**White humanoid service robot**

**Who needs it and why**
- A firm that hires out greeting robots to trade fairs, hotel lobbies and schools.
- Units are pushed, leaned on, carried by van and set up by event staff.

**What it is**
- A friendly white humanoid with a rolling base, rigid legs, a touch screen on its chest, two gesturing arms and a head that nods and turns.

**Size and performance**
- 500 units a year.
- 0.9 to 1.1 m tall; at most 600 mm wide with arms down, and 500 mm deep.
- At most 16 kg, so that one person can lift it.
- 0.5 m/s on level floors; short 1:12 ramps and 5 mm door strips.
- Four hours on a charge, at 30 W on average.
- Five axes in each arm, 0.2 kg in each hand, and at least 300 mm from shoulder to fingertip. It must wave above shoulder height.
- The head turns at least 70° each way and nods at least 15° each way.
- Screen of at least 7 inches, readable by a child and by a standing adult.

**Safety among the public**
- It must not fall over through its own driving and braking.
- It must not drive off a stair edge, and must stop when its toes touch something.
- No moving gap may squeeze a finger with more than 50 N.
- A stop button within staff's reach halts wheels and arms. The arms may sink but not drop, and releasing the button must start nothing.
- With the power off, guests will turn the head and arms by hand. That must damage nothing.

**Look and service**
- No cables in sight, and no screws visible from the front.
- Staff can change the battery without taking off a body shell.

**Environment and cost**
- Dry indoor rooms only.
- A premium product: looks and reliability come before price.

---

**What the floor and the public ask**

A metre-high robot on a small base is mainly a balance problem. Adding up the links gives about 14.1 kg against a mass budget of 12.5 kg. I take the heavier figure for loads, with the centre of mass about 335 mm up. Braking at 1 m/s² then gives 14.1 × 1 × 0.335 = 4.7 N m of overturning moment. A 1:12 ramp asks 14.1 × 9.81 × 0.083 = 11.5 N, or 0.36 N m at each 125 mm wheel. A level arm with 0.2 kg in the hand sets the shoulder's torque.

**Standing on castors, driving on sprung wheels**

Two balancing wheels would take the least floor, but the robot would fall whenever the stop button cuts its motors. Fixed wheels with three castors stand safely but lose grip. When rolling forward, the front castors touch the floor 134 mm ahead of the wheel axle and the tail castor 166 mm behind it. A 5 mm strip under the front pair lifts the body at the wheels by 5 × 166/300 = 2.8 mm, and both wheels hang free.

So the robot stands on three rigid castors, and each wheel drive slides on two 8 mm posts in ball bushes, 7 mm up and 6.7 mm down. At the foot of a 1:12 ramp the wheels must follow 134/12 × 166/300 = 6.2 mm, which fits. Each of a drive's two springs (0.83 N/mm) is pressed 14 mm, which gives 23 N for the pair. With the drive's own weight a wheel presses with about 31 N, and still with 21 N at the ramp's foot.

Each bought 37 mm gear motor gives 0.35 N m rated and 1.2 N m peak, so ramps draw briefly on the peak. At 76 rpm the robot runs 0.5 m/s. Two 6001 bearings carry each axle.

**Two posts inside the legs**

One central column would show in the gap between the legs. Load-bearing leg shells would have to carry the torso across the 1 mm grooves at knee and ankle. Instead a 20 x 40 mm aluminium slot profile, 643 mm long, stands in each leg. Below, the posts are bolted to a 4.76 mm chassis plate, above to a deck of the same sheet. The shells only cover them.

**One hub for both shoulders and the neck**

An arm screwed straight to a servo horn would load the servo's 8 mm shaft in bending and leave no way for the leads. So a hollow steel shaft turns in two 6805 bearings, 11 mm apart. With the arm out sideways they see about 2.1 N m, or 2.1/0.011 = 190 N each, which is little for a 25 mm bearing. At the shoulders an Oldham coupling takes up 1 mm of offset between servo and shaft. In the neck the servo stands 45 mm to the side and drives through 24 and 36 teeth, so the leads run up the middle. Shaft, housing and yoke are the same piece in all three places.

**Torque along the arm**

| Axis | Needed | Available |
|---|---|---|
| Shoulder swing, lift | 1.54 N m, estimated, arm level | 1.6 rated, 4.5 peak |
| Elbow | 0.35 × 9.81 × 0.10 + 0.2 × 9.81 × 0.167 = 0.67 N m | 0.8 rated, limited to 0.75 |
| Nod | 1.2 × 9.81 × 0.115 × sin 20° = 0.46 N m | limited to 0.8 |

Speeding up adds about 0.2 N m at the shoulder, which comes from the peak. The head's turn has 1.6 × 1.5 × 0.9 = 2.2 N m rated and lifts nothing. Two sizes of bus servo do all twelve joints. At twist and wrist, two flanged 6704 bearings in a milled block take the bending, and a thrust collar takes a pull on the hand, so the small servo only turns.

**Fingers, and hands that turn a dead robot**

Chin and nape close 55 mm from the nod axis: 0.8/0.055 = 15 N. The crook of the elbow closes at 29 mm. With the arm raised to 150° a loaded forearm's weight helps it to close with 0.67 × cos 30° = 0.58 N m, so a limit of 0.9 N m would squeeze with (0.9 + 0.58)/0.029 = 51 N. The elbow's limit is therefore 0.75 N m: (0.75 + 0.58)/0.029 = 46 N. The lift servos are held to the torque that the arm's weight needs, and back off when they meet more.

A guest who winds a joint round and round would tear its leads. A screw head in each shaft's flange therefore meets a lug on the housing, 4° past the shoulder's range and at 99° for the head. A tab on the elbow's clevis stops the twist at 84°.

**Leads without slip rings**

Motor power climbs the left leg; signals and the computer's supply climb the right. One flat three-core lead per arm passes the hollow shaft and chains from servo to servo. Across the twist three twisted cores continue it as one turn of a spiral, which winds and unwinds without being pulled.

The stop button's two contacts open two relays. One drops and shorts the servo rail, which damps a falling arm. The other parts the wheel motors from their drivers and shorts them. The relays stay off until someone touches the screen.

**Seeing the edge before a wheel does**

Six downward sensors ring the base, the front ones over 60 mm ahead of a castor. At 0.25 m/s braking takes 0.25²/2 = 31 mm, about 52 mm with reaction time. Full speed is allowed only on straight runs over floor that the belly sensor sees, from 210 mm before the toes; stopping takes about 175 mm. Contact strips on the toes stop the wheels at 5 N.

**A white skin in 500 sets a year**

Printing and sanding every shell would be handwork each time. At this volume moulds pay, so the shells are painted ABS, 2.5 mm on the body and 2.2 mm on most of the arms, drafted from their partings. The hands have curled fingers and a hollow palm with no straight pull, so they are printed in resin. Frames are laser-cut 5052 sheet, bent where needed. Yokes are slices of a channel extrusion; shafts and housings are turned, blocks milled.

A raised forearm turns its rear screws to the front, and a twisted arm those in the sides of its elbow. Soft silicone plugs, white or black like the parts around them, therefore close the wells over these screws, and are hooked out for repairs. The screw on each elbow's band has no well and gets a stuck-on cap. Each elbow servo is held only by the four screws nearest its horn, which the elbow's covers hide; they bear 0.75/(4 × 0.0065) = 29 N each.

The screen leans back 19°. An adult's eye at 1.6 m, one metre away, looks down at 43° and so meets it 24° off square. A child's eye at 1 m meets it almost squarely.

**Building upwards, servicing from below and behind**

Posts, wheel drives and castors go on the chassis first, then the base cover and leg shells slide down the posts. The front torso frame, deck, arms and head follow, then the rear frame and the shells of torso and head. Heel cover, power board, skirt and battery come last. The battery leaves downwards through the skirt on four tray screws. The heel cover bares the wheel drives, and the back bares the torso.

**Check against the brief**

- Height: met, 1,000 mm. Width and depth: met, about 513 and 425 mm.
- Mass: met on paper at about 14.1 kg, though over its own 12.5 kg budget; to be weighed.
- Speed: met, 0.5 m/s. Ramps and strips: wheel travel suffices; grip to be tested. Strips are missed from a standstill: the front castors carry 55 N and ask 55 × 15/20 = 41 N to climb 5 mm, against 2 × 1.2/0.0625 = 38 N at the motors' peak. They must be larger.
- Running time: met by calculation, 12.8 × 12/30 = 5.1 h.
- Arms: five axes and 330 mm reach, met; swing to 150° lets it wave. Payload: not shown, with only 4% of rated torque to spare at the shoulder on estimated weights; the arms are to be weighed, and lightened if need be.
- Head: met, ±80° and ±20°. Screen: met, 7.8 inches visible.
- Balance: missed with both loaded arms in front. Lifting the tail takes 138 × 0.106 − 62 × 0.134 = 6.3 N m against 4.7 from braking. With both loaded arms level in front only about 3.7 N m remain, so the tail can lift. The body then leans up to 3° forward over its front castors, until the wheel drives reach their lower stops, and going further takes about 9.5 N m, or 12 N m with the arms down. Braking down a 1:12 ramp with loaded arms in front asks about as much as those 9.5 N m. The front castors must stand further forward. How far is still to be worked out and tested, with wheel travel and floor sensors to match, as the toes move with them. The stop button brakes harder: at full speed the shorted motors hold back with about 0.76 × 38 = 29 N, or 29 × 0.335 = 9.7 N m. Resistors must soften that short.
- Stair edges: to be tested. Toe contact: felt at 5 N, but from full speed the robot pushes on for about 175 mm, so it must slow down before anything its sensors see; sides and rear have only ultrasonic sensors.
- Fingers: met at the neck, (0.8 + 0.46)/0.055 = 23 N with the head's weight. Not shown at the elbow: the drive alone gives 0.75/0.029 = 26 N, and 46 N with a loaded forearm's weight in the raised arm, 8% under the limit. Its limit of 0.75 N m stands against 0.67 for the load. Both margins rest on estimated weights, so squeeze and lift are to be measured; if either fails, the crook must close further from its axis. The shoulder gaps are to be tested. At the cap's slot, about 40 mm out, the lift's 1.54 N m and a raised arm's weight can together pass 50 × 0.04 = 2 N m, so that limit must follow the arm's position.
- Stop button: in reach on the back, 690 mm up; met by the circuit on level floors, missed on slopes, where the robot creeps; how softly the arms sink is to be tested.
- Turning by hand: leads are guarded by stops; endurance, also of the servos' gears, to be tested. Missed at the twist: its tab meets 2 × 1.5 mm of ABS, which yields at about 3 × 40 = 120 N, or 120 × 0.028/0.167 = 20 N at the hand of a bent arm. The elbow ring needs a metal stop.
- Hidden cables: met. Hidden screws: met, also with the arms raised or twisted, as plugs, caps and covers hide those behind the arms and in the elbows' sides.
- Battery change: met, no shell comes off, but the robot must be laid down.
- Dry rooms: met. Cost: not costed.

Some weak spots remain. A push at the shoulder of about 17 N from behind, or 25 N from the front just after reversing, can throw the robot over, so it needs staff nearby in a crowd. The base must become harder to tip; whether 500 mm and 16 kg leave room for enough is open. There are no mechanical brakes, so it creeps on a slope when stopped. Each wheel drive needs a brake that closes without power, lets go by hand and can't tip the robot. Room for it must still be found, as the two motors nearly meet in the middle. The leg shells are closed rings and come off only after the posts are unbolted.

The model that follows still lacks the steadier base, the larger front castors, the brakes, the resistors for the motors' short and the metal twist stops, and can't be released without them.

design.py (build123d, millimetres) builds the pieces and their assembly, and ends with product, the parts list, where each made piece names the folder of its shop programs. Its other words: bodies: what moves as one, the first standing still; joins: how the copies of a body hold; joints: a tree, each at 0 in the pose drawn; stops: copies that meet at the end of a range; couples: gears, screws, belts and cables; rolls: how it runs on the floor; springs: their two ends; cables: drawn only; order: each copy with the way it comes from, and how far; show: about six seconds of the product at work; along: threaded on before the wire is fixed; yearly: how many are made in a year; spec: the ratings, loads, sizes and flows of such a product; turn: leaves its place by turning; drives: what moves each axis; tools: tool points with their payload. Part 1 of 5:

FILE: design.py
"""White humanoid service robot: rolling base, rigid legs, chest screen, two five-axis arms and a head that nods and turns."""

import math
from bisect import bisect
from functools import cache
from itertools import accumulate

from build123d import *


# ---------------------------------------------------------------- Axes and pose
SHOULDER_X, SHOULDER_Z = 146, 720  # where swing and lift axes cross
UPPER_ARM = 127  # lift axis to elbow axis
NOD_Z = 770
LIFT_POSE, ELBOW_POSE = 16, 12  # degrees from hanging straight down
WHEEL_D, WHEEL_W, TRACK, WHEEL_Y = 125, 24, 270, 45

# ---------------------------------------------------------------- Skin
WALL, ARM_WALL = 2.5, 2.2
COVE, SEAT_COVE = 1.2, 0.5  # radii of inside corners: between two walls, and round a screw's head
SEAM = 0.3  # between two fixed shells
LAP, LAP_PLAY = 3, 0.2  # tongue of a lap joint: length and play
LEG_SEAM, LEG_LAP = 1, 4  # the grooves at knee and ankle, and the tongues under them
DRAFT, PEG_DRAFT = 1, 0.6  # degrees; shells lean in from their parting
SHUT_OFF = 3  # degrees; an edge leans so much where the mould's halves shut on each other beside it
# Rows of the parted bodies: height, half width, depth to the front, depth to the rear, fullness (2 is an ellipse). Rear depths
HEAD_ROWS = [(780, 46, 46, 46, 2), (784, 59, 61, 59, 2), (795, 76, 81, 76, 2.1), (818, 95, 104, 94, 2.1), (836, 103, 110, 102, 2.1), (858, 108, 106, 107, 2.1), (885, 110, 105, 109, 2.1),
             (907, 107.5, 102.5, 106.5, 2.1), (929, 101, 96, 100, 2.1), (950, 89.5, 85, 88.5, 2.1), (970, 71, 67, 70, 2.1), (982, 53, 50, 52, 2), (991, 26, 25, 26, 2)]
POD_ROWS = [(950, 44, 70, 60, 2.8), (975, 43, 69, 58, 2.8), (985, 41, 67, 56, 2.8), (993, 36, 61, 51, 2.8), (998, 27, 48, 40, 2.6), (1000, 12, 22, 20, 2.4)]
TORSO_ROWS = [(381, 14, 22, 22, 2.6), (386, 28, 41, 41, 2.8), (396, 42, 56, 55, 3), (410, 59, 69, 67, 3), (434, 86, 82, 78, 3), (463, 106, 93, 87, 2.8), (486, 112, 98, 91, 2.7), (508, 121, 101, 93, 2.6),
              (532, 124.5, 102, 94, 2.6), (580, 123, 103, 94, 2.9), (630, 117, 99, 92, 3), (680, 110, 90, 86, 3), (725, 109, 77, 74, 3), (746, 108.5, 64, 63, 3), (758, 107.5, 53, 54, 2.8), (765, 100, 46, 48, 2.5),
              (769, 79, 41, 43, 2.3), (775, 52, 33, 35, 2), (779, 36, 24, 25, 2)]
FOREARM_ROWS = [(-122, 40, 40, 40, 2), (-100, 41, 41, 41, 2), (-84, 41, 40, 40, 2), (-60, 39, 35, 35, 2.1), (-32, 34, 27.5, 27.5, 2.3), (-21, 32.3, 24.5, 24.5, 2.5), (-12, 31, 20.5, 20.5, 3), (3, 28, 17, 17, 3)]
# Rows of the left leg and the base: height, x from, x to, y from, y to, fullness, y of the widest line. All behind the widest line
LEG_ROWS = [(18, 14, 175, -151, 112, 2.3, -30), (106, 16, 170, -122, 100, 2.3, -22), (167, 18, 165, -102, 90, 2.3, -15), (230, 20, 159.5, -82, 79, 2.3, -8), (293, 23, 152.5, -67, 68, 2.3, -3),
            (327, 25, 149, -63, 64, 2.3, 0), (356, 29.5, 145.5, -61, 61, 2.3, 0), (388, 34, 140.5, -59, 58, 2.3, 0), (423, 42, 133.5, -56, 54, 2.3, 0), (450, 58, 129, -48, 46, 2.3, 0), (466, 78, 125, -35, 33, 2.3, 0), (477, 98, 116, -12, 12, 2.3, 0)]
TOE_ROWS = [(18, 86, 205, -180, 10, 2.2, -118), (45, 90, 204, -175, 6, 2.2, -114), (70, 96, 200, -163, 0, 2.2, -104), (95, 104, 191, -141, -5, 2.2, -88), (115, 112, 180, -113, -10, 2.2, -68), (132, 122, 162, -74, -20, 2.2, -48)]
SADDLE_ROWS = [(18, -60, 60, -112, 90, 3.5, 0), (100, -58, 58, -84, 80, 3.5, 0), (150, -56, 56, -64, 68, 3.5, 0), (166, -54, 54, -50, 58, 3.5, 4), (176, -50, 50, -28, 44, 3.5, 8), (181, -42, 42, -4, 28, 3.5, 12)]
HEEL_ROWS = [(18, -170, 170, -10, 244, 2.6, 55), (70, -167, 167, -6, 238, 2.6, 55), (96, -162, 162, -2, 224, 2.6, 55), (120, -157, 157, 2, 180, 2.6, 55), (135, -142, 142, 8, 141, 2.6, 55), (145, -100, 100, 20, 100, 2.6, 55)]
# Rows of the left shoulder cap, about the lift axis: distance outward, top, bottom, front, rear, fullness, widest line
CAP_ROWS = [(-26, -42, 38, -40, 40, 2.4, 0), (2, -40.5, 37.5, -40, 40, 2.4, 0), (16, -36, 35.5, -39.5, 39.5, 2.5, 0), (28, -26, 32, -38, 38, 2.6, 0), (38, -12, 28, -35, 35, 2.7, 0), (44, 1, 23, -29, 29, 2.7, 0), (47, 9, 18, -15, 15, 2.5, 0)]

POD_BLEND, BEZEL_BLEND, TOE_BLEND, HUMP_BLEND, SADDLE_BLEND = 4, 4, 8, 8, 5  # radii where these forms run into their neighbours
NECK_R, NECK_GAP = 54, 1  # ball about the nod axis
HEAD_GAP = 3.5  # from that ball to the rim under the head, which clears the torso's collar at any nod and turn
NECKLINE = [(0, 754), (14, 756), (56, 780)]
VISOR_EDGE = [(0, 955), (44, 950.5), (66, 941), (79, 924), (81, 895), (79, 868), (68, 851), (50, 844), (25, 846.5), (0, 848.5)]
VISOR_FLAT, VISOR_ROUND = 0.3, 0.4  # a flat on its lowest edge leaves room for the gate's vestige; the back of its rim is rounded
CAMERA_D, CAMERA_Z = 14, 980
SCREEN_Y, SCREEN_Z, SCREEN_TILT = -104, 660, 19  # middle of the glass
SCREEN_W, SCREEN_H, SCREEN_BEVEL = 159, 118, (3, 1.3)  # the bevel round it: wide and deep
BEZEL_W, BEZEL_H, BEZEL_R, BEZEL_EDGE, BEZEL_RISE = 181, 141, 8, 4, 3.5
BEZEL_ROOT = (-36, 199, 564, 750)  # where its sides would end: y, width, lowest and highest z
BELLY_ARCH = [(0, 579), (47, 570), (88, 544), (130, 524)]
BELLY_FLAT = 0.6  # off the crown of the belly's tongue: room for the gate's vestige
WAIST = [(0, 428), (23, 431), (43, 440), (70, 462), (109, 486), (135, 503)]
BELLY_WINDOW = (20, 9, 503)  # width, height, z
KNEE = [(-160, 329), (160, 256)]  # seams across the leg, as y and z
ANKLE = [(-200, 108), (-112, 153), (-20, 196), (110, 218), (260, 226)]
RIM_Z, SKIRT_Z = 24, 10
ARCH_Y, ARCH_TILT = -134, 25  # foot and lean of the flat face between the feet
ARCH_FACE, ARCH_ROOT = (32, 54), (-60, 44, 92)  # half width and height of the face; y, half width and height where the hump ends
ELBOW_R, ELBOW_W, ELBOW_EDGE = 20.4, 62, 9

ELBOW_SLOT = (17.2, 13.5)  # half width, and how far it runs down the forearm
FOREARM_TOP, FOREARM_END = 20, 115  # below the elbow axis
SKIRT_EDGE = [(SKIRT_Z, 4.5), (12, 1.4), (16, -0.2), (30, -1)]  # height, and how far it lies inside the cover's rim
ARCH_LOBE = (-33, 33, -135, -60, 5, -100)  # the skirt under the arch
SKIRT_RAKE = [(-250, SKIRT_Z), (140, SKIRT_Z), (255, 20)]  # y and z of its floor, which rises under the heel to clear a ramp
SOLE_AT, SOLE_R, SOLE_ARC, SOLE_RIB = (145.5, -118), 52, 60, (4, 2.5)  # a curved skid under each toe: centre, radius, degrees; wide and high
TRIM_OUT, TRIM_IN, TRIM_T = (30, 51), (25.5, 39), 1.5  # half width and height of the horseshoe
ROOT_R, ROOT_Z = 37.5, (22, 46)  # root ring, inward from the lift axis
ROOT_WEB, ROOT_WEB_R = 1.5, 29  # its floor thins to this from that radius on, so that the skin doesn't sink over it
CAP_SLOT = 27.5  # half width of the way for the upper arm
SLEEVE_OUT = [(25, 0), (25.6, -34), (28, -54), (31.2, -75), (31.5, -88)]  # radius and height about the arm's axis
SLEEVE_IN = [(22.8, 0), (23.4, -34), (25.8, -54), (28.6, -75), (28.8, -88)]
HOOD = [(-30, -15), (14.5, -15), (17, 30)]  # edge of the sleeve's top, which leaves a hood on the outer side; it leans for the mould's shut-off
# Elbow ring and cuff: outline about the arm's axis, from the top of the arm block; their upper edge at the middle and at the sides
RING_LIP = [(13, -14), (13, -12.85), (14.6, -12.85), (14.6, -12)]  # under the flange of the block's lower bearing
RING_EDGE = [(31.8, 5), (34, 5), (33.8, -9.5), (29.3, -16.5), (29, -19), (27, -19), (26.9, -14, COVE), *RING_LIP, (29.4, -12, COVE), (31.65, -8.6, COVE)]
CUFF_EDGE = [(41.3, 6), (43.5, 6), (43.2, -11.5), (33, -21), (26, -21), (25.8, -14, COVE), *RING_LIP, (27.8, -12, COVE + ARM_WALL), (28.1, -18.8, COVE), (32.1, -18.8, COVE), (41, -10.6, COVE)]
RING_WAVE, CUFF_WAVE = (-4, 4.5), (-6, 5.5)
# Left hand, from its top. Its palm faces -x
PALM_ROWS = [(-62, 0, 21, -26, 26, 3, 0), (-48, -4, 25, -29, 29, 3, 0), (-30, -12, 28, -28, 28, 2.8, 0), (-14, -20, 29, -25, 25, 2.5, 0), (-6, -21, 25, -23, 23, 2.2, 0), (0, -21, 22, -22, 22, 2, 0)]
FINGER_Y, FINGER = (-21, -7, 7, 21), [((11, -50), (10, -72), 8.8), ((8.5, -73), (2, -74), 7.8)]  # each bone: from, to, radius
THUMB = [((-7, -10, -15), (-17, -19, -29), 10), ((-17, -19, -30), (-19, -22, -41), 7.5)]
PALM_HOLLOW = -21
BACK_AT, BACK_TILT, BACK_SIZE = (23, 0, -40), 9, (33, 21, 9)  # back plate: middle, lean, half length, half width and crown

# ---------------------------------------------------------------- Standards
PITCH = {2: 0.4, 2.5: 0.45, 3: 0.5, 4: 0.7, 5: 0.8}
CLEAR = {2: 2.4, 2.5: 2.9, 3: 3.4, 4: 4.5, 5: 5.5}
HEAD = {2: 4, 2.5: 4.7, 3: 5.7, 4: 7.6, 5: 9.5}  # widest head that each size has here
SINK = {2.5: 5.7, 3: 6.8}  # countersinks
LINK_T, FRAME_T, PLATE_T, STEEL_T, BOARD_T = 1.9, 3.04, 4.76, 3.42, 1.6
HUB_BEARING, ARM_BEARING, AXLE_BEARING = (25, 37, 7, 28.8), (20, 27, 4, 22.6), (12, 28, 8, 17.1)  # 6805, 6704, 6001: bore, outside, width, inner ring
ARM_FLANGE = (28.5, 0.8)  # of the flanged 6704
GUIDE_BUSH, GUIDE_FLANGE, GUIDE_CIRCLE = (8, 15, 45), (32, 5, 3.1), 24  # long linear ball bush: shaft, outside, length; flange: across, thick, depth of its counterbores
FIT, LEAD = 0.02, 0.5  # a shaft under its bearing's bore; lead-in chamfer
DRIVE_PINS = {2: (3, 7), 2.5: (4, 8)}  # threaded locating pins, by their thread: diameter and length
PIN_STUD = 3
INSERT_L, SHORT_STANDOFF, COMPUTER_STANDOFF, LONG_STANDOFF = 8, 8, 10, 20
PLUG = (2.5, 6.5, 0.03)  # soft plug over a sunk screw: its ends above the well's floor, and how much thicker it is than the well
BAND_CAP = (7.6, 2.4, 5.2, 1.6)  # cap over the elbow band's screw: outside and hollow, each across and high

# ---------------------------------------------------------------- Servos
# Nose, tail, half width, half height of the case; horn face, horn diameter, its hole circle; thread; holes of the case
LARGE = dict(nose=10, tail=35, wide=12.5, high=16, face=20, horn=20, circle=14, m=2.5, holes=[(x, y) for x in (-18, -30) for y in (-8.5, 8.5)])
SMALL = dict(nose=10, tail=24, wide=10, high=12.5, face=16, horn=16, circle=12, m=2, holes=[(x, y) for x in (-15.5, -21.5) for y in (-6.5, 6.5)])
CASE_THREAD, HORN_GAP, SERVO_SHAFT = 5, 0.3, 8
FORK_PLAY, CLEVIS_PLAY = 0.3, 0.1  # a fork is so much wider than its servo: over horn and idler, which slides out to meet its cheek; over the milled case

# ---------------------------------------------------------------- Hub of the shoulders and the neck, along z from the yoke's cross axis
YOKE_W, YOKE_T, YOKE_NOSE, YOKE_CHAMFER, YOKE_BASE, YOKE_STOCK = 25, 5, 11, 5, 30, 0.3  # the last is milled off the cheeks, where the horns bear
YOKE_HOLES = [(x, y) for x in (-7.5, 7.5) for y in (-14.5, 14.5)]
YOKE_WAY, CAP_HOLE_Z, NECK_HOLE_Z, RING_HOLE_X = 10, 16, 22.5, 18
FLANGE_D, FLANGE_T, STEP_D, SHAFT_BORE, SHAFT_END, SHAFT_WALL = 46, 5, 28.5, 19.5, 77, 4.5
WINDOW_D, WINDOW_Z, WINDOW_WALL, END_WAY = 9, 67.5, 4.1, 8
# Oldham coupling from swing servo to shaft: it takes up 1 mm of offset, 1 degree and 0.8 mm along the axis
COUPLING_D, DOG_T, CROSS_WEB, CROSS_GAP, CROSS_SLOT, CROSS_PLAY = 25, 5, 2.5, 0.4, (4.05, 2.5), 0.05  # the slots: width and depth
HORN_SEAT = SHAFT_END + CROSS_WEB + 2 * CROSS_GAP + DOG_T
GROOVE_D, GROOVE_W, CLIP_T = 23.9, 1.3, 1.2  # DIN 471, 25 mm
BEARING_Z = (41, 52)
HOUSING_D, HOUSING_LIP, HOUSING_END, HOUSING_FLANGE, HOUSING_T, HOUSING_CIRCLE, LIP_BORE = 43, 2, 59, 61, 4, 53, 34.5
HOUSING_DOWEL, DIAMOND_LAND, DIAMOND_W = (3, 8), 0.6, 2.4  # a round and a diamond pin locate the head frame on its housing; the diamond's two lands, and its width toward the round pin
PIN_COLLAR, PIN_RECESS = (4.5, 0.8), (5, 1)  # the diamond pin's collar, and its counterbore in the housing: across and high
NECK_Z = (-34, 35)  # the ball's edges
# End stops keep a hand from winding up the leads while the power is off. In each hub the head of a screw in the shaft's flange meets a lug on the housing's nose.
SWING_RANGE, TWIST_RANGE, OVERRUN = (-40, 150), (-80, 80), 4  # the stops lie so many degrees past these ranges; the head has the shoulders' travel between its stops
END_SCREW_R, END_HEAD_D, END_LUG = 18.5, 5.5, 3.5  # the screw from the axis, and its head; the lug's height
END_FACE = -END_SCREW_R * math.sin(math.radians((SWING_RANGE[1] - SWING_RANGE[0]) / 2 + OVERRUN - 90)) - END_HEAD_D / 2  # y of the lug's two ends

# ---------------------------------------------------------------- Arms
LIFT_RANGE = (10, 80)
UPPER_BLOCK, WRIST_BLOCK, HAND_TOP = 80, 105, 121.5  # tops of the blocks below the lift and elbow axes; top of the hand
BLOCK_W, BLOCK_T, BLOCK_R, BLOCK_NOSE = 2 * SMALL["face"] + FORK_PLAY, 12, 28.6, 26
BLOCK_RECESS, RING_T = (29, 2.1), 2  # for the upper bearing's flange: across and deep; floor of ring and cuff
RACE_Z, END_PLAY = (-BLOCK_T - ARM_FLANGE[1], ARM_FLANGE[1] - BLOCK_RECESS[1]), 0.2  # outer faces of a block's two bearings; the journal's play between them
BLOCK_SIDE_X, BLOCK_SIDE_Z, BLOCK_HOLES, BLOCK_SEAT = 13, -4, [(20, 0), (-19, -8), (-19, 8)], 9
UPPER_PLATE = [(12.5, -13), (12.5, -40), (8, -50), (8, -72), (17, -79), (17, -89)]  # half outline; the leads pass its waist
FORE_PLATE, FORE_NOSE, COVER_SCREW_Z = [(9, 0), (9, -30), (17, -100), (17, -114)], 9, -13
LINK_WINDOW, FORE_WINDOW_Z, PLUG_NOTCH = (10, 28), -67, (8, 14)  # the last bares the wrist servo's socket: its floor from the middle, its length
SHOULDER_D, DISC_D, DISC_Z, DISC_T = 22.5, 53, -17.5, 2.5  # clevis, from the top of its block
CHEEK_T, CHEEK_END, CHEEK_X, CLEVIS_SEAT, CLEVIS_POCKET = 2.5, -36, SMALL["high"] + CLEVIS_PLAY / 2, -16.7, 16.5
CLEVIS_FLOOR = UPPER_BLOCK - UPPER_ARM + SMALL["tail"]  # the elbow servo stops on it
LUG_W, LUG_Y, LUG_END, LUG_HOLE_Z = 8, 16.5, -30, -26
TWIST_TAB_W, TWIST_TAB_R, TWIST_RELIEF, TWIST_TAB_GAP = 8, 29, 5, 0.5  # the twist's end stop: a tab at the rear of the disc, the reliefs beside it, and the room over it in the ring's notch
BAND_W, BAND_R, BAND_T, BAND_NECK, BAND_WAY = 30.8, 20.5, 2, 12.3, 40  # the last: degrees forward to its notch
BAND_REAR = 24  # behind the elbow servo it leaves 12 mm: 5 for the plug, 7 for the flat lead's bend
SPLICE, SPLICE_AT = (6, 7, 12), (9.5, -32)  # junction of the elbow's Y lead, on the servo's rear face: x and z
WAY_D, RING_WAY, CLEVIS_WAY = 6, (0, 22, 20, 5), (9.5, 14, 10, 4.8)  # slots for the elbow's lead: x, y, length, width
SPIRAL_Z, SPIRAL_R = (DISC_Z - BLOCK_T - RING_T) / 2, (22, 22, 21.5, 20.5, 19.5, 18, 16.5, 15, 14)  # that lead's turn between ring and clevis: radius at each eighth
WRIST_HUB_END, HAND_SCREW_Z, WRIST_TURN = -29.5, -9, -90  # the last: the wrist's block lies across the forearm
HORN_Z, JOURNAL_Z = SMALL["high"] - SMALL["face"], -8  # a thrust collar lies between them
HORN_FLOAT, PIN_PLAY, PIN_TURN = 0.5, 0.1, 45  # the horn stands so far off the collar, and drives it by two pins that slide in their holes; degrees from the journal's screws
FOREARM_JOINS, CAP_JOIN = [(-29, -70), (29, -70)], (-10, 31.5)

# ---------------------------------------------------------------- Head
MODULE, GEAR_TEETH, PINION_TEETH, GEAR_W, GEAR_L, GEAR_HUB, BACKLASH = 1.5, 36, 24, 13, 34, 31, 0.2
GEAR_SOCKET, PINION_SOCKET = 4, 2.5  # the gear is centred over the shaft's end, the pinion over the horn
GEAR_DOWEL, GEAR_DOWEL_R, GEAR_DOWEL_OUT, GEAR_DOWEL_TIGHT = (4, 12), 8.5, 2.2, 0.03  # two dowels stand out of the gear, into the shaft's slot
IDLER_BUSH, IDLER_BUSH_L = (20.14, 23, 0.08), 3  # centres the turn servo in the head frame: bore, seat, and how much larger it is than that; pressed in, its bore closes by as much
TURN_X = MODULE * (GEAR_TEETH + PINION_TEETH) / 2
HEAD_Z = NOD_Z + HOUSING_END  # underside of the head frame
HEAD_FRONT, HEAD_REAR, HEAD_HALF = -40, 52, 62  # outer faces of its flanges
HEAD_FLANGE = [(HEAD_HALF, 820), (HEAD_HALF, 838.5), (88, 838.5), (88, 850), (61, 876), (61, 932), (56, 968), (14, 968), (14, 991)]
HEAD_TAIL = [(HEAD_HALF, 820), (HEAD_HALF, 840), (34, 895)]
FACE_SCREWS, SKULL_SCREWS = [(82, 843.5), (50, 962)], [(28, 848), (28, 888)]
FACE_BOARD, FACE_HOLES, FACE_Z = (120, 56), (110, 46), 902
FACE_PLUGS = dict(loom=(0, -23), microphones=(-22, -23), left=(22, -23), camera=(0, 23), crown=(22, 23), right=(-22, 23))
MIC_BOARD, MIC_PORTS, MIC_PORT_D, MIC_GASKET_T = (36, 22), (28, 14), 1.5, 1.5  # four ports on that grid, and one in its middle
MIC_Y, CEILING_Z = 16, 996.5  # the pod's roof is flat inside, behind the parting
HEAD_VENT, HEAD_VENT_Z = (24, 2), (858, 863, 868, 873, 878)
CAMERA_BOX, CAMERA_HOLES, CAMERA_L = (22, 8), 16, 26
CHEEK_PAD, CROWN_PAD, PAD_D, PAD_T = (34, 880), (0, -20), 28, 0.6

# ---------------------------------------------------------------- Torso
CHASSIS_Z = RIM_Z + PLATE_T
POST, POST_L, POST_CORE = (20, 40), 643, 4.2  # slot 5 profile
SLOT = [(2.6, 0), (2.6, 1.8), (5.5, 1.8), (5.5, 3.3), (2.6, 6.3)]  # half width and depth
POST_VOID = [(8.2, 2.7), (5.8, 2.7), (2.3, 6.2)]
SIDE_X = SHOULDER_X - HOUSING_END  # outer face of the side plates
POST_X, POST_Y = SIDE_X - PLATE_T - POST[0] / 2, POST[1] / 2
POST_TOP = CHASSIS_Z + POST_L
DECK_Z = POST_TOP + PLATE_T
SWING_X = SHOULDER_X - HORN_SEAT - LARGE["face"]  # middle of the swing servos
TAB_W, TAB_X, TAB_PLAY = 10, 60, 0.2  # the deck's tabs, which locate both frames and both side plates
SIDE_SCREWS_Z, SIDE_R, SIDE_FOOT = (630, 660), 32, 620
SERVO_FOOT, SERVO_FOOT_HOLES, SERVO_LEG_TOP = 18, [(-9, -7), (-9, 7)], 13  # length of a bracket's foot; its holes from the leg; the leg ends so far under the axis
FRONT_EDGE = [(30, 410), (30, 470), (104, 502), (110, 582), (110, 598), (82, 612), (82, 660), (66, 690), (66, 746), (48, 746), (48, 672)]
REAR_EDGE = [(82, 502), (82, 518), (103, 528), (103, 543), (82, 562), (82, 660), (66, 690), (66, 733), (48, 733), (48, 622)]
FRONT_WINDOWS, REAR_WINDOWS = [(0, 508, 90, 40), (0, 616, 100, 14)], [(0, 528, 100, 30)]  # x, z, width, height
FRAME_SCREWS_Z, FOOT_Z, FOOT_Y, PELVIS_X = (540, 650), 418, 10, 22
CHEST_SCREWS, BELLY_SCREWS, BACK_SCREWS = [(57, 738), (103, 590)], [(96, 512)], [(57, 725), (95, 535)]
PELVIS_INSET, PELVIS_LAP, POST_WAY = 2.9, 9, (69, 39, 55)  # x, width and depth of the opening for a post and its cables
PELVIS_GAP = 1  # above the thighs, for the scatter of the legs' length
CLEAT_AT, CLEAT_LEAN, CLEAT_PAD, CLEAT_LEG = (67.7, 277), 9.5, (13, 34), (86, 14)  # behind each knee: y and z of its pad, which leans with the wall; the pad's and the leg's sizes
KNEE_SCREWS, KNEE_HOLE_D, KNEE_WALL = (8, 12), 5, 2.9  # from the post, and to each side of the seam; from the pad to the skin
THIGH_PEGS = (96.4, 60, 399)  # apart in x and y; their ends
DISPLAY, DISPLAY_HOLES = (170, 130, 5), (100, 80)
FOAM_T, FOAM_GAP = 3, 2  # foam pads, free and squeezed
DISPLAY_WEB, DISPLAY_WEB_W, DISPLAY_PAD = (681, 636), 56, (32, 49)  # heights and width of the brackets' webs; edges of their pads from the screen's middle
DISPLAY_FOOT_X, DISPLAY_FOOT_Z = 20, (666, 648)
COMPUTER, COMPUTER_HOLES, COMPUTER_Z = (85, 56), (58, 49), 572
HUB_BOARD, HUB_HOLES, HUB_Z = (100, 72), (92, 64), 582
HUB_PLUGS = dict(servos=(-34, -28), link=(29, -31), computer=(5, -31), belly=(-14, -31), left=(-33, 29), neck=(-17, 29), right=(33, 29), stop=(-1, 31), left_speaker=(11, 31), right_speaker=(19, 31))
SPEAKER, SPEAKER_AT = (40, 5.5), (56, 75, 628)
STOP_Y, STOP_Z, STOP_WELL = 76, 690, 40
VENT, VENT_Z = (60, 2), (468, 474, 480, 486, 720, 725, 730)
SENSOR, SENSOR_HOLES, SENSOR_EYE, EYE = (36, 12), 30, 8, (6, 3, 2)  # the last: emitter and receiver
# The belly sensor and its pane lean down together. Its 60 degrees reach from level to the floor 210 mm before the toes, where they are 670 mm wide.
PANE, PANE_T, PANE_Y, PANE_TILT = (20, 9.8), 1, -98, 30
EYE_GAP, EYE_RISE, EYE_WAY, PANE_PAD = 0.3, 1.2, (10, 4.2), (25, 14)  # air behind the pane; the eye above the pane's middle; its hole; the pad that carries both
PANE_FLOOR = PANE_T + EYE_GAP + EYE[2]

# ---------------------------------------------------------------- Base
AXLE_Z = WHEEL_D / 2
CHASSIS_EDGE = [(100, -106), (150, -140), (163, -172), (174, -167), (186, -158), (196, -144), (200, -127), (200, -108), (194, -56), (172, -22), (121, -22), (121, 112), (158, 112), (152, 150), (128, 190),
                (88, 223), (50, 223), (50, 137), (93, 137), (93, 68)]
COVER_SCREWS, COVER_PILLAR = [(16, -96), (183, -66), (118, 172)], 30  # the last holds the heel cover
HEEL_SEAM = [(20, 0), (28, 152)]  # y and z: it rises behind the ankles, then runs level to the rear
MOTOR_X, MOTOR_WALL, MOTOR_SEAT, AXLE_ROOM = 79, 5, 3.5, 22  # the axle block's inner face; its wall there, and under the screws' heads; the bore round the axle's head
AXLE_BLOCK_X, AXLE_BLOCK_W, AXLE_BLOCK_Z, AXLE_BLOCK_CHAMFER, RETAINER_Y = (94, 120), 46, (35.5, 81), 9, 17.5  # the first: over both bearings
AXLE_BLOCK_HOLES = [(x, y) for x in (92, 113) for y in (-17, 17)]
AXLE_HEAD_D, AXLE_X, AXLE_FLAT, SET_SCREW_X, AXLE_THREAD = 17, (85.5, 145), 11, 90.5, 12
CASTOR_AT, CASTOR_TURN, TAIL_Y, CASTOR_BAY = (139, -112), 45, 188, 50
CASTOR_H, CASTOR_PLATE, CASTOR_HOLES, CASTOR_D, CASTOR_TRAIL = 70, 60, 48, 50, 23
CASTOR_LEG, CASTOR_FOOT, CASTOR_FOOT_HOLES, CASTOR_BRACKET_W = 52, 79, [(69, -18), (69, 18)], 64
CLINCH = (6.4, 0.9, 8.7, 2)  # M5 self-clinching nut: shank and body, each across and high
TAIL_LEG_W, TAIL_FOOT_HOLES = 36, [(69, -10), (69, 10)]
# The robot stands on its three rigid castors. Each wheel drive slides on two posts, and its weight and two springs press it down with 31 N, whatever the body does:
# 25 N with a front castor on a 5 mm lip, 21 N at the foot of a 1:12 ramp, 31 N on it.
# It takes 16.7 N m to lift the front castors (25 N on the screen; 13 N m just after reversing) and 6.3 N m to lift the tail; the controller's 1 m/s2 gives 4.7.
GUIDE_X, GUIDE_Y, GUIDE_L, CARRIER_W, WHEEL_RISE = 103, 55, 85, 36, 7  # the posts, from the axle; the plate that carries the bushes; travel upward
GUIDE_Z = AXLE_BLOCK_Z[1] + PLATE_T  # seat of the bushes' flanges
WHEEL_DROOP = AXLE_BLOCK_Z[0] - CHASSIS_Z
SPRING_D, SPRING_WIRE, SPRING_COILS, SPRING_FREE, SPRING_Z = 14.5, 1, 5, 37, GUIDE_Z + GUIDE_FLANGE[1]
SPRING_L = CHASSIS_Z + GUIDE_L - SPRING_Z
CUP_D, CUP_BORE, CUP_FLOOR = 18, 15, 2
BATTERY, BATTERY_Y, TRAY_L, STRAP_W, STRAP_END, STRAP_HOLE_X = (151, 65, 94), 102.5, 212, 20, 92, 86.5
TRAY_SCREWS, TRAY_NOTCH, BATTERY_PAD_L = [(100, 80), (100, 125)], 12, 140  # the notch clears a guide post's screw
POWER_BOARD, POWER_HOLES, POWER_Y = (112, 92), (104, 84), -28
POWER_TRAY, POWER_TRAY_HOLES, POWER_ROOM = (116, 118), (90, 108), 2  # the last: round the board, in the chassis' opening
POWER_PLUGS = dict(battery=(-39, 39), switch=(-6, 39), servos=(50, 26), charger=(41, 41), link=(-51, 12), left=(22, -41), right=(-22, -41), arch=(0, -41),
                   left_toe=(51, -30), left_side=(51, -20), left_tail=(51, -10), right_toe=(-51, -30), right_side=(-51, -20), right_tail=(-51, -10),
                   left_bumper=(38, -41), right_bumper=(-38, -41), sonars=(51, 5))
# Step sensors look down all round the wheels, so that an edge meets one of them first from any side: 63 mm before a front castor, 50 before the tail's.
# Where only they guard the way, the robot keeps to 0.25 m/s (it stops in 52 mm), and to 0.1 m/s backward or turning.
# Its full 0.5 m/s (175 mm to stop) is for straight runs over floor that the belly sensor sees. It speeds up and brakes with 1 m/s2 at most.
CLIFF_SENSORS, CLIFF_WAY = dict(toe=(180, -153, 45), side=(146, 132, 90), tail=(70, 215, 0)), 13  # x, y and turn on the left; hole in the skirt
ZONE_SENSOR, ZONE_EYE_EDGE = (18, 16), 4  # arch and belly; the eye from the board's upper edge
ARCH_EYE_AT, ARCH_WINDOW = 44.5, (11, 7)  # that eye: up the arch's face, behind the trim's crown
# A contact strip round each toe stops the wheels at a touch. Four ultrasonic sensors in the heel look to the rear and to both sides.
BUMPER_Z, BUMPER_T, BUMPER_ENDS, BUMPER_WAY = (16.5, 23.5), 2, (108, -52), (-56, 3)  # x of its inner end, y of its outer one; y and size of the notch for its lead
SONAR, SONAR_FLANGE, SONAR_HOLE, SONAR_Z = (15.8, 14), (19, 1.2), 16, 60
SONAR_AT = [(154.9, 152, 70, 4), (60, 234.7, 12, 7)]  # on the left: x, y, and degrees from the rear and upward
SWITCH_AT, SWITCH_WELL, SOCKET_WELL, PANEL_T = (-100, 146, 104), 32, 24, 2  # the socket lies opposite
GEARBOX, MOTOR_CAN, GEARBOX_OFFSET, GEARBOX_CIRCLE, MOTOR_BOSS, MOTOR_SHAFT = (37, 24), (34.5, 30.8), 7, 31, (12, 6), (6, 21, 5.5, 12)  # 37 mm gear motor; shaft: diameter, end, over the flat, its length
AXLE_BORE_L = MOTOR_X + MOTOR_SHAFT[1] + 1 - AXLE_X[0]
BATTERY_TABS = [(-58, -21), (-58, 21)]

# ================================================================ Flowing bodies
def section(z, x0, x1, y0, y1, n, mid, lean, flare):
    """The outline at height z, widest at y = mid. Both halves lean in from there, for draft. A flare widens it there alone, so that they lean more."""
    x, half, steps, edges = (x0 + x1) / 2, (x1 - x0) / 2, 12, []
    for way, deep in ((1, y0 - mid), (-1, y1 - mid)):
        taper, points = min(lean * abs(deep), 0.3 * half), []
        for k in range(steps + 1):
            c, s = math.cos(math.pi * k / steps), abs(math.sin(math.pi * k / steps))
            r = (abs(c) ** n + s**n) ** (-1 / n)
            points.append((x + way * r * c * (half - taper * r * s + flare * (k in (0, steps))), mid + deep * r * s, z))
        ways = [Vector(-way * taper, turn * deep, 0) * (math.pi / steps) - Vector(2.5 * way * flare, 0) for turn in (1, -1)]
        edges.append(Edge.make_spline(points, ways, parameters=list(range(steps + 1)), scale=False))
    return Wire(edges)


def spans(rows):
    return [math.hypot(b[0] - a[0], max(abs(v - u) for u, v in zip(a[1:5], b[1:5]))) for a, b in zip(rows, rows[1:])]


def between(keys, rows, key):
    k = min(max(bisect(keys, key), 1), len(keys) - 1)
    t = (key - keys[k - 1]) / (keys[k] - keys[k - 1])
    return [u + (v - u) * t for u, v in zip(rows[k - 1], rows[k])]


def faired(rows, fine=16):
    """Close rows on smooth curves that pass through the given ones and never overshoot them."""
    steps = spans(rows)
    rates = [[(v - u) / h for u, v in zip(a, b)] for a, b, h in zip(rows, rows[1:], steps)]
    slopes = [rates[0], *([2 * p * q / (p + q) if p * q > 0 else 0 for p, q in zip(a, b)] for a, b in zip(rates, rates[1:])), rates[-1]]
    curve = lambda t, h, a, b, p, q: (1 + 2 * t) * (1 - t) ** 2 * a + t * (1 - t) ** 2 * h * p + t * t * (3 - 2 * t) * b + t * t * (t - 1) * h * q
    return [[curve(i / fine, h, *ends) for ends in zip(rows[k], rows[k + 1], slopes[k], slopes[k + 1])] for k, h in enumerate(steps) for i in range(fine)] + [list(rows[-1])]


def sunk(rows, inset):
    """The rows of the surface that lies inset under this one."""
    heights, low, high = [r[0] for r in rows], rows[0][0], rows[-1][0]
    ball = [(inset * math.sin(a), inset * math.cos(a)) for a in (math.radians(k) for k in range(-88, 89, 4))]
    inmost, outmost = (max, min) if inset > 0 else (min, max)
    out = []
    for row in rows:
        z = low + inset + (row[0] - low) * (1 - 2 * inset / (high - low))
        near = [(between(heights, rows, min(max(z + up, low), high)), wide) for up, wide in ball]
        sides = [inmost(r[i] + wide for r, wide in near) if i % 2 else outmost(r[i] - wide for r, wide in near) for i in range(1, 5)]
        out.append([z, *sides, *between(heights, rows, min(max(z, low), high))[5:]])
    return out


def flowing(rows, inset=0.0, draft=0.0, count=22, flare=0.0):
    """A smooth solid along z through rows (z, x0, x1, y0, y1, fullness, widest y), or the one that lies inset under its skin."""
    close = sunk(faired(rows), inset) if inset else faired(rows)
    run = [0, *accumulate(spans(close))]
    even = [between(run, close, run[-1] * k / (count - 1)) for k in range(count)]
    near = [(even[max(k - 1, 0)], even[min(k + 1, count - 1)]) for k in range(count)]
    steep = [min(math.hypot(1, (b[2] - a[2]) / (b[0] - a[0])), 4) for a, b in near]
    return Solid.make_loft([section(*row, math.tan(math.radians(draft)) * s, flare) for row, s in zip(even, steep)])


def parted(rows):
    """Rows of a body that is symmetric left and right and parts at y = 0."""
    return [(z, -half, half, -front, rear, n, 0) for z, half, front, rear, n in rows]


SCREEN = Plane((0, SCREEN_Y, SCREEN_Z), (1, 0, 0), Vector(0, -1, 0).rotate(Axis.X, -SCREEN_TILT))
ARCH = Plane((0, ARCH_Y, RIM_Z), (1, 0, 0), Vector(0, -1, 0).rotate(Axis.X, -ARCH_TILT))


def blended(body, other, r, rim):
    """Two forms with a round in the valley between them, which runs out at the plane of their rim."""
    whole = body.fuse(other)
    return whole.fillet(r, [edge for edge in new_edges(body, other, combined=whole) if abs(rim.to_local_coords(edge @ 0.5).Z) > 1])


@cache
def head_body(inset=0.0):
    return flowing(parted(HEAD_ROWS), inset, DRAFT, 26)


def head_half(inset, way):
    fall, half = FAR * math.tan(math.radians(DRAFT)), side_of(way * SEAM / 6, way)
    roof = below([(-FAR, -fall), (0, 0), (FAR, -fall)], Plane.YZ, POD_ROWS[-1][0] - inset - 0.02, smooth=False)
    return blended(head_body(inset) & half, flowing(parted(POD_ROWS), inset, DRAFT, 14) & roof & half, POD_BLEND + inset, Plane.XZ)


@cache
def face_body(inset=0.0):
    return head_half(inset, -1)


@cache
def skull_body(inset=0.0):
    return head_half(inset, 1)


@cache
def trunk_body(inset=0.0, flare=0.0):
    return flowing(parted(TORSO_ROWS), inset, DRAFT, 56, flare)


@cache
def chest_body(inset=0.0, flare=0.0):
    y, wide, low, high = BEZEL_ROOT
    with BuildPart() as bezel:
        with BuildSketch(Plane.XZ.offset(-y)):
            with Locations((0, (low + high) / 2)):
                RectangleRounded(wide - 2 * inset, high - low - 2.4 * inset, 2 * BEZEL_R - inset)
        with BuildSketch(SCREEN.offset(BEZEL_RISE - inset)):
            RectangleRounded(BEZEL_W - 2 * inset, BEZEL_H - 2 * inset, BEZEL_R - inset)
        loft(ruled=True)
        fillet(bezel.faces().sort_by(Axis.Y)[0].edges(), BEZEL_EDGE - inset)
    return trunk_body(inset, flare).fuse(bezel.part) if inset else blended(trunk_body(), bezel.part.solid(), BEZEL_BLEND, Plane.XZ)


@cache
def leg_body(inset=0.0):
    return flowing(LEG_ROWS, inset, count=30)


@cache
def base_body(inset=0.0):
    y, half, high = ARCH_ROOT
    with BuildPart() as hump:
        with BuildSketch(Plane.XZ.offset(-y)):
            with Locations((0, RIM_Z)):
                Ellipse(half - inset, high - 1.2 * inset)
        with BuildSketch(ARCH.offset(-inset)):
            Ellipse(ARCH_FACE[0] - inset, ARCH_FACE[1] - inset)
        loft(ruled=True)
    rim = Plane.XY.offset(RIM_Z - 2)
    leg, toe, saddle, heel, hump = (form & layer(rim.origin.Z, FAR) for form in (leg_body(inset), flowing(TOE_ROWS, inset, count=16), flowing(SADDLE_ROWS, inset, count=18), flowing(HEEL_ROWS, inset, count=16), hump.part))
    foot = blended(leg, toe, TOE_BLEND + inset, rim)
    middle = saddle.fuse(hump) if inset else blended(saddle, hump, HUMP_BLEND, rim)
    half = blended(middle, foot, SADDLE_BLEND + inset, rim).split(Plane.YZ)
    return half.fuse(half.mirror(Plane.YZ)).fuse(heel)


@cache
def cap_body(inset=0.0):
    return flowing(CAP_ROWS, inset, DRAFT, 18).rotate(Axis.Y, 90)


@cache
def forearm_body(inset=0.0):
    return flowing(parted(FOREARM_ROWS), inset, DRAFT, 20)


@cache
def elbow_body(inset=0.0):
    with BuildPart() as barrel:
        with BuildSketch(Plane.YZ):
            Circle(ELBOW_R - inset)
        extrude(amount=ELBOW_W / 2 - inset, both=True, taper=DRAFT)
        fillet(barrel.edges().filter_by(GeomType.CIRCLE).group_by(SortBy.RADIUS)[0], ELBOW_EDGE - inset)
    return forearm_body(inset).fuse(barrel.part)


def skirt_lobe(rim, inset):
    x0, x1, y0, y1, n, mid = rim
    return flowing([(z, x0 + d, x1 - d, y0 + d, y1 - d, n, mid) for z, d in SKIRT_EDGE], inset, count=8)


def rim_of(rows):
    return between([r[0] for r in faired(rows)], faired(rows), RIM_Z)[1:]


@cache
def skirt_body(inset=0.0):
    leg, toe, heel, arch = (skirt_lobe(rim, inset) for rim in (*map(rim_of, (LEG_ROWS, TOE_ROWS, HEEL_ROWS)), ARCH_LOBE))
    foot = leg.fuse(toe)
    middle = Solid.make_box(100, 140, 30 - SKIRT_Z - 2 * inset, Plane((-50, -90, SKIRT_Z + inset)))
    return middle.fuse(arch, heel).fuse(foot, foot.mirror(Plane.YZ)).clean() - (below(SKIRT_RAKE, Plane.YZ, inset, smooth=False) & side_of(SKIRT_RAKE[1][0], 1))


@cache
def ball_body(inset=0.0):
    return Solid.make_sphere(NECK_R - inset)


# ================================================================ Features
X, Y, Z = Vector(1, 0, 0), Vector(0, 1, 0), Vector(0, 0, 1)
LOW, HIGH = (Align.CENTER, Align.CENTER, Align.MIN), (Align.CENTER, Align.CENTER, Align.MAX)
FLIP = Rot(180, 0, 0)
FAR = 300  # beyond any shell
LIP, TONGUE = (WALL - LAP_PLAY) / 2, (WALL + LAP_PLAY) / 2  # depths under the skin at which a lap's two halves end


def facing(at, way):
    """A seat: its z points to where the screw comes from."""
    return Plane(at, z_dir=way).location


def up(z):
    return Pos(0, 0, z)


def paired(points):
    return [(side * x, v) for x, v in points for side in (1, -1)]


def across(half):
    """A half outline and its mirror image, in one run."""
    return [(-x, v) for x, v in half[::-1] if x] + list(half)


def grid(wide, high):
    return paired([(wide / 2, high / 2), (wide / 2, -high / 2)])


def circle(d, count=4):
    return [(d / 2 * math.cos(a), d / 2 * math.sin(a)) for a in (math.radians(45 + 360 * k / count) for k in range(count))]


def spots(points, z=0.0, way=Z):
    return [facing((x, y, z), way) for x, y in points]


def upright(points, y, way):
    return [facing((x, y, z), way) for x, z in points]


def drilled(seats, d, reach=8):
    """Holes through what lies within reach of each seat."""
    with Locations(*seats):
        Cylinder(d / 2, 2 * reach, mode=Mode.SUBTRACT)


def tapped(seats, m, depth):
    """Blind threads, drilled three pitches deeper."""
    with Locations(*seats):
        Cylinder(m / 2, depth, align=HIGH, mode=Mode.SUBTRACT)
        Cylinder((m - PITCH[m]) / 2, depth + 3 * PITCH[m], align=HIGH, mode=Mode.SUBTRACT)


def countersunk(seats, m, deep):
    """Holes for countersunk screws, whose heads end at the seats."""
    with Locations(*seats):
        CounterSinkHole(CLEAR[m] / 2, SINK[m] / 2, deep, 90)


def rounded(points, r):
    """An outline with all its corners rounded."""
    with BuildSketch() as outline:
        Polygon(*points, align=None)
        fillet(outline.vertices(), r)
    return outline.sketch


def folded(path, t):
    """The section of a bent sheet: path is one face, the metal lies to its left, and the bends have an inside radius of t."""
    points = [Vector(p) for p in path]
    lefts = [Z.cross((b - a).normalized()) for a, b in zip(points, points[1:])]
    other = [p + (a + b) * (t / (1 + a.dot(b))) for p, a, b in zip(points, lefts[:1] + lefts, lefts + lefts[-1:])]
    with BuildSketch() as bent:
        Polygon(*points, *other[::-1], align=None)
        for k in range(1, len(points) - 1):
            inner, outer = (other[k], points[k]) if lefts[k - 1].cross(lefts[k]).Z > 0 else (points[k], other[k])
            fillet(bent.vertices().sort_by_distance(inner)[0], t)
            fillet(bent.vertices().sort_by_distance(outer)[0], 2 * t)
    return bent.sketch


def turned(points):
    """An outline of radius and height, ready to revolve. A third size rounds that corner."""
    with BuildSketch(Plane.XZ) as outline:
        Polygon(*(point[:2] for point in points), align=None)
        for r, z, corner in (point for point in points if len(point) > 2):
            fillet(outline.vertices().sort_by_distance((r, z))[0], corner)
    return outline.sketch


def peg(seat, d, long=100, lean=PEG_DRAFT):
    """A drafted round that starts at the seat and widens along its z."""
    return Solid.make_cone(d / 2, d / 2 + long * math.tan(math.radians(lean)), long, Plane(seat))


def boss(seat, d, hole, straight=0.0):
    """A boss behind the seat, cored down to the wall. Its hole has draft, but for the seat of an insert."""
    back = seat * FLIP
    return peg(back, d).cut(peg(back * up(straight), hole, 70, -PEG_DRAFT), *([Solid.make_cylinder(hole / 2, straight, Plane(back))] if straight else []))


def well_wall(seat, m, wall):
    return peg(seat, HEAD[m] + 1 + 2 * wall)


def nosed(round_, r):
    """A peg with its narrow end rounded."""
    return round_.fillet(r, round_.edges().filter_by(GeomType.CIRCLE).sort_by(SortBy.RADIUS)[:1]) if r else round_


def well_room(seat, m, wall, cove=0.0):
    """The way for a screw, down to a floor of one wall on the seat."""
    return nosed(peg(seat * up(wall), HEAD[m] + 1), cove).fuse(Solid.make_cylinder(CLEAR[m] / 2, wall, Plane(seat)))


def coved(room, *features):
    """The room in a shell, less the wells and rings that stand in it, with a round at their roots."""
    left = room.cut(*features)
    return left.fillet(COVE, new_edges(room, *features, combined=left))


def below(seam, plane, lift=0.0, smooth=True):
    """All that lies under a seam, which is drawn on the plane and runs square through it."""
    points = [(u, z + lift) for u, z in seam]
    with BuildPart() as room:
        with BuildSketch(plane):
            with BuildLine():
                (Spline if smooth and len(points) > 2 else Polyline)(*points)
                Polyline(points[-1], (points[-1][0], -FAR), (points[0][0], -FAR), points[0])
            make_face()
        extrude(amount=FAR, both=True)
    return room.part


def side_of(y, way):
    """All that lies before (-1) or behind (1) the plane at y."""
    return Solid.make_box(2 * FAR, FAR, 5 * FAR, Plane((-FAR, y - FAR * (way < 0), -FAR)))


def layer(low, high):
    return Solid.make_box(2 * FAR, 2 * FAR, high - low, Plane((-FAR, -FAR, low)))

def slot_way(seat, wide, high, long=40):
    """A slot with round ends, along the seat's z to both sides."""
    with BuildPart() as way:
        with BuildSketch(Plane(seat)):
            SlotOverall(wide, high)
        extrude(amount=long / 2, both=True)
    return way.part


def rim_tongue(shell, body):
    """The inner half of a front shell's rim, drawn out to the rear."""
    rims = [f for f in shell.faces().filter_by(Plane.XZ) if abs(f.center().Y + SEAM / 2) < 0.01]
    return [Solid.extrude(f, Y * LAP) for rim in rims for f in (rim & body(TONGUE + 0.02)).faces()]


def rim_rebate(body):
    """Room for that tongue in the rear shell."""
    return Solid.extrude((Plane.XZ.offset(-SEAM / 3) * Face.make_rect(7 * FAR, 7 * FAR) & body(LIP)).face(), Y * (LAP + 2 * SEAM / 3))


def toothed(teeth, phase):
    """An involute gear's outline, with a tooth at the angle phase."""
    pitch, pressure = MODULE * teeth / 2, math.radians(20)
    base, root, tip = pitch * math.cos(pressure), pitch - 1.25 * MODULE, pitch + MODULE
    involute = lambda r: math.tan(math.acos(base / r)) - math.acos(base / r)
    half = lambda r: math.degrees((math.pi * MODULE - BACKLASH) / (4 * pitch) + involute(pitch) - involute(max(r, base)))
    at = lambda r, angle: Vector(r, 0).rotate(Axis.Z, angle)
    radii, step, edges = (root, (root + tip) / 2, tip), 360 / teeth, []
    for middle in (phase + k * step for k in range(teeth)):
        edges += [Edge.make_three_point_arc(*(at(r, middle + side * half(r)) for r in radii)) for side in (-1, 1)]
        edges += [Edge.make_line(at(tip, middle - half(tip)), at(tip, middle + half(tip))), Edge.make_line(at(root, middle + half(root)), at(root, middle + step - half(root)))]
    return Face(Wire(edges))


# ================================================================ Seats: where pieces are screwed to each other
FRONT_Y, REAR_Y = -POST_Y - FRAME_T, POST_Y + FRAME_T  # outer faces of the torso frames
CHEST_SEATS, BELLY_SEATS = upright(paired(CHEST_SCREWS), FRONT_Y, Y), upright(paired(BELLY_SCREWS), FRONT_Y, Y)
BACK_SEATS = upright(paired(BACK_SCREWS), REAR_Y, Y)
PELVIS_SEATS = spots(paired([(PELVIS_X, 0)]), FOOT_Z)
FACE_SEATS, SKULL_SEATS = upright(paired(FACE_SCREWS), HEAD_FRONT, Y), upright(paired(SKULL_SCREWS), HEAD_REAR, Y)
COVER_SEATS, SKIRT_SEATS = spots(paired(COVER_SCREWS), CHASSIS_Z + COVER_PILLAR, -Z), spots(paired(COVER_SCREWS), RIM_Z, -Z)
WINDOW_SEAT = Plane((0, PANE_Y, BELLY_WINDOW[2] - PANE_T / 2 * math.sin(math.radians(PANE_TILT))), -X, Y.rotate(Axis.X, PANE_TILT)).location
BELLY_EYE = WINDOW_SEAT * Pos(0, EYE_RISE, PANE_FLOOR)
ARCH_EYE = ARCH.location * Pos(0, ARCH_EYE_AT, -WALL) * Rot(0, 180, 0)
CLIFF_EYES = [Pos(side * x, y, CHASSIS_Z) * Rot(0, 0, side * turn) for x, y, turn in CLIFF_SENSORS.values() for side in (1, -1)]
SONAR_SEATS = [facing((side * x, y, SONAR_Z), Y.rotate(Axis.X, rise).rotate(Axis.Z, -side * turn)) for side in (1, -1) for x, y, turn, rise in SONAR_AT[::side]]
SENSOR_SEATS = spots(paired([(SENSOR_HOLES / 2, 0)]))
SPEAKER_SEATS = [facing((side * SPEAKER_AT[0], *SPEAKER_AT[1:]), Y) for side in (1, -1)]
STOP_SEAT = facing((0, STOP_Y, STOP_Z), Y)
SWITCH_SEAT, SOCKET_SEAT = (Pos(side * SWITCH_AT[0], *SWITCH_AT[1:]) for side in (1, -1))
COMPUTER_SEAT = Plane.XZ.offset(-FRONT_Y).location * Pos(0, COMPUTER_Z)
HUB_SEAT = Plane((0, REAR_Y, HUB_Z), -X, Y).location
FACE_SEAT = Plane.XZ.offset(-HEAD_FRONT).location * Pos(0, FACE_Z)
CAMERA_SEAT = Plane.XZ.offset(-HEAD_FRONT).location * Pos(0, CAMERA_Z)
CEILING = up(CEILING_Z) * Rot(-DRAFT, 0, 0)
MIC_SEAT, MIC_SPOTS = CEILING * Pos(0, MIC_Y) * FLIP, spots([(0, 0), *grid(*MIC_PORTS)])
POWER_SEAT = Pos(0, POWER_Y, RIM_Z)
TURN_SERVO = Pos(TURN_X, 0, HEAD_Z + FRAME_T + LARGE["high"]) * Rot(0, 0, -90)
IDLER_SEAT = Pos(TURN_X, 0, HEAD_Z)
FRONT_SLOTS, REAR_SLOTS = (upright(paired([(POST_X, z) for z in FRAME_SCREWS_Z]), y, way) for y, way in ((FRONT_Y, -Y), (REAR_Y, Y)))
POST_ENDS = paired([(POST_X, y) for y in (-POST_Y / 2, POST_Y / 2)])
GLASS = SCREEN.offset(BEZEL_RISE - WALL - FOAM_GAP).location
DISPLAY_BACK = GLASS * up(-DISPLAY[2]) * Rot(0, 180, 0)
DISPLAY_FEET = [upright(paired([(DISPLAY_FOOT_X, z)]), FRONT_Y, Y) for z in DISPLAY_FOOT_Z]
DISPLAY_PADS = [[DISPLAY_BACK * s for s in spots(paired([(DISPLAY_HOLES[0] / 2, side * DISPLAY_HOLES[1] / 2)]))] for side in (1, -1)]
SIDES = [Rot(0, 0, 0), Rot(0, 0, 180)]  # left, right
DRIVE_BASES = [Pos(0, WHEEL_Y) * side for side in SIDES]
CASTOR_BASES = [Pos(side * CASTOR_AT[0], CASTOR_AT[1]) * Rot(0, 0, 90 + side * CASTOR_TURN) for side in (1, -1)]
TAIL_BASE = Pos(0, TAIL_Y)
CASTOR_FEET = [base * Pos(x, y) for base in CASTOR_BASES for x, y in CASTOR_FOOT_HOLES] + [TAIL_BASE * Pos(x, y) for x, y in paired(TAIL_FOOT_HOLES)]
GUIDE_SPOTS = spots([(GUIDE_X, -GUIDE_Y), (GUIDE_X, GUIDE_Y)])
GUIDES = [base * s for base in DRIVE_BASES for s in GUIDE_SPOTS]
GUIDE_SEATS = spots(circle(GUIDE_CIRCLE))
CLEAT = Pos(0, *CLEAT_AT) * Rot(CLEAT_LEAN, 0, 0)
CLEATS = [CLEAT * Rot(0, turn, 0) * Pos(POST_X + POST[0] / 2, 0) for turn in (0, 180)]  # left, right: y runs to the rear, x outward
CLEAT_FEET = [facing((0, (y - CLEAT_AT[0]) / math.cos(math.radians(CLEAT_LEAN)), 0), X) for y in (-POST_Y / 2, POST_Y / 2)]
KNEE_SEATS = upright([(KNEE_SCREWS[0], side * KNEE_SCREWS[1]) for side in (-1, 1)], 0, Y)  # on the left: shin, thigh
SWING_BRACKETS = [side * Pos(SWING_X + LARGE["high"], 0, DECK_Z) for side in SIDES]
NOD_BRACKETS = [side * Pos(LARGE["high"], 0, DECK_Z) for side in SIDES]
# In a hub's coordinates
CHEEK_Y = LARGE["face"] + YOKE_T
NECK_SEATS = [facing((YOKE_W / 2, side * (CHEEK_Y - YOKE_T / 2), NECK_HOLE_Z), X) for side in (1, -1)]
ROOT_SEATS = spots(paired([(RING_HOLE_X, 0)]), YOKE_BASE, -Z)
HOUSING_DOWELS = spots(paired([(HOUSING_CIRCLE / 2, 0)]), HOUSING_END)
END_SEATS = [Rot(0, 0, 90 + way * sum(SWING_RANGE) / 2) * Pos(END_SCREW_R, 0, YOKE_BASE + FLANGE_T) for way in (-1, 1, 0)]  # the stop screw of the left shoulder, the right one and the neck
NECK_HUB = up(NOD_Z) * Rot(0, 0, 90)
# In a shoulder's coordinates, x outward
CAP_SEAT, CAP_JOIN_SEAT = facing((-CAP_HOLE_Z, CHEEK_Y, 0), Y), facing((CAP_JOIN[0], SEAM / 2, CAP_JOIN[1]), Y)
# In a block's coordinates
BLOCK_SIDES = [s for side in (1, -1) for s in upright(paired([(BLOCK_SIDE_X, BLOCK_SIDE_Z)]), side * BLOCK_W / 2, side * Y)]
BLOCK_END, BLOCK_FLOOR = facing((-BLOCK_R, 0, BLOCK_SIDE_Z), -X), spots(BLOCK_HOLES, -BLOCK_T, -Z)
RING_SEATS = [s * up(RING_T) for s in BLOCK_FLOOR]
BLOCK_SERVO = up(SMALL["high"]) * Rot(0, 180, 0)
HORN_PINS = [Rot(0, 0, PIN_TURN) * s for s in spots(circle(SMALL["circle"])[::2])]
SLEEVE_SEAT = facing((-SLEEVE_OUT[-1][0] + 0.3, 0, BLOCK_SIDE_Z - UPPER_BLOCK), -X)
ELBOW_SERVO = up(UPPER_BLOCK - UPPER_ARM) * Rot(0, 90, 0)
BAND_SEAT = facing((0, BAND_REAR - BAND_T, LUG_HOLE_Z), Y)
# In a forearm's coordinates
FOREARM_SEAT = facing((0, BLOCK_R, BLOCK_SIDE_Z - WRIST_BLOCK), Y)
FOREARM_JOIN_SEATS = upright(FOREARM_JOINS, SEAM / 2, Y)
ELBOW_COVER_SEAT = facing((BLOCK_W / 2 + LINK_T, 0, COVER_SCREW_Z), X)
WRIST_HUB_SEAT = facing((0, SHOULDER_D / 2, WRIST_BLOCK - HAND_TOP + HAND_SCREW_Z), Y)
HAND_BACK = Pos(*BACK_AT) * Rot(0, 90 + BACK_TILT, 0)
HAND_SEAT = facing((0, SHOULDER_D / 2 + 3, HAND_SCREW_Z), Y)


# ================================================================ Head shells
def visor_way(shrink=0.0):
    """The visor's outline, drawn through the face."""
    middle = (VISOR_EDGE[0][1] + VISOR_EDGE[-1][1]) / 2
    points = [Vector(x, z - middle) for x, z in VISOR_EDGE + [(-x, z) for x, z in VISOR_EDGE[-2:0:-1]]]
    with BuildPart() as way:
        with BuildSketch(Plane((0, HEAD_FRONT, middle), X, -Y)):
            with BuildLine():
                Spline(*(p - p.normalized() * shrink for p in points), periodic=True)
            make_face()
        extrude(amount=100)
    return way.part


def neck_way(more=0.0):
    return Solid.make_sphere(NECK_R + NECK_GAP + more, Plane((0, 0, NOD_Z), Y, Z).rotated((0, 0, 30)))


def head_way(more=0.0):
    return neck_way(HEAD_GAP - NECK_GAP + more)


def make_face_shell():
    with BuildPart() as shell:
        add(face_body() & side_of(-SEAM / 2, -1))
        add(face_body(WALL).cut(*(boss(s, 6.5, 2.5) for s in FACE_SEATS)), mode=Mode.SUBTRACT)
        add(head_way(), mode=Mode.SUBTRACT)
        add(visor_way(-LAP_PLAY) - head_body(TONGUE), mode=Mode.SUBTRACT)  # rebate for the visor
        add(visor_way(LAP), mode=Mode.SUBTRACT)
        drilled([CAMERA_SEAT * up(CAMERA_L)], CAMERA_D, 14)
        add(rim_tongue(shell.part, face_body))
    return shell.part


def head_vents():
    return [slot_way(Plane.XZ.offset(-2 * HEAD_REAR).location * Pos(0, z), *HEAD_VENT) for z in HEAD_VENT_Z]


def moulded_skull():
    with BuildPart() as shell:
        add(skull_body() & side_of(SEAM / 2, 1))
        add(coved(skull_body(WALL) - CEILING * layer(0, FAR), *(well_wall(s, 3, WALL) for s in SKULL_SEATS)), mode=Mode.SUBTRACT)
        add(head_way(), mode=Mode.SUBTRACT)
        add(rim_rebate(skull_body), mode=Mode.SUBTRACT)
        add([*(well_room(s, 3, WALL, SEAT_COVE) for s in SKULL_SEATS), *head_vents()], mode=Mode.SUBTRACT)
    return shell.part
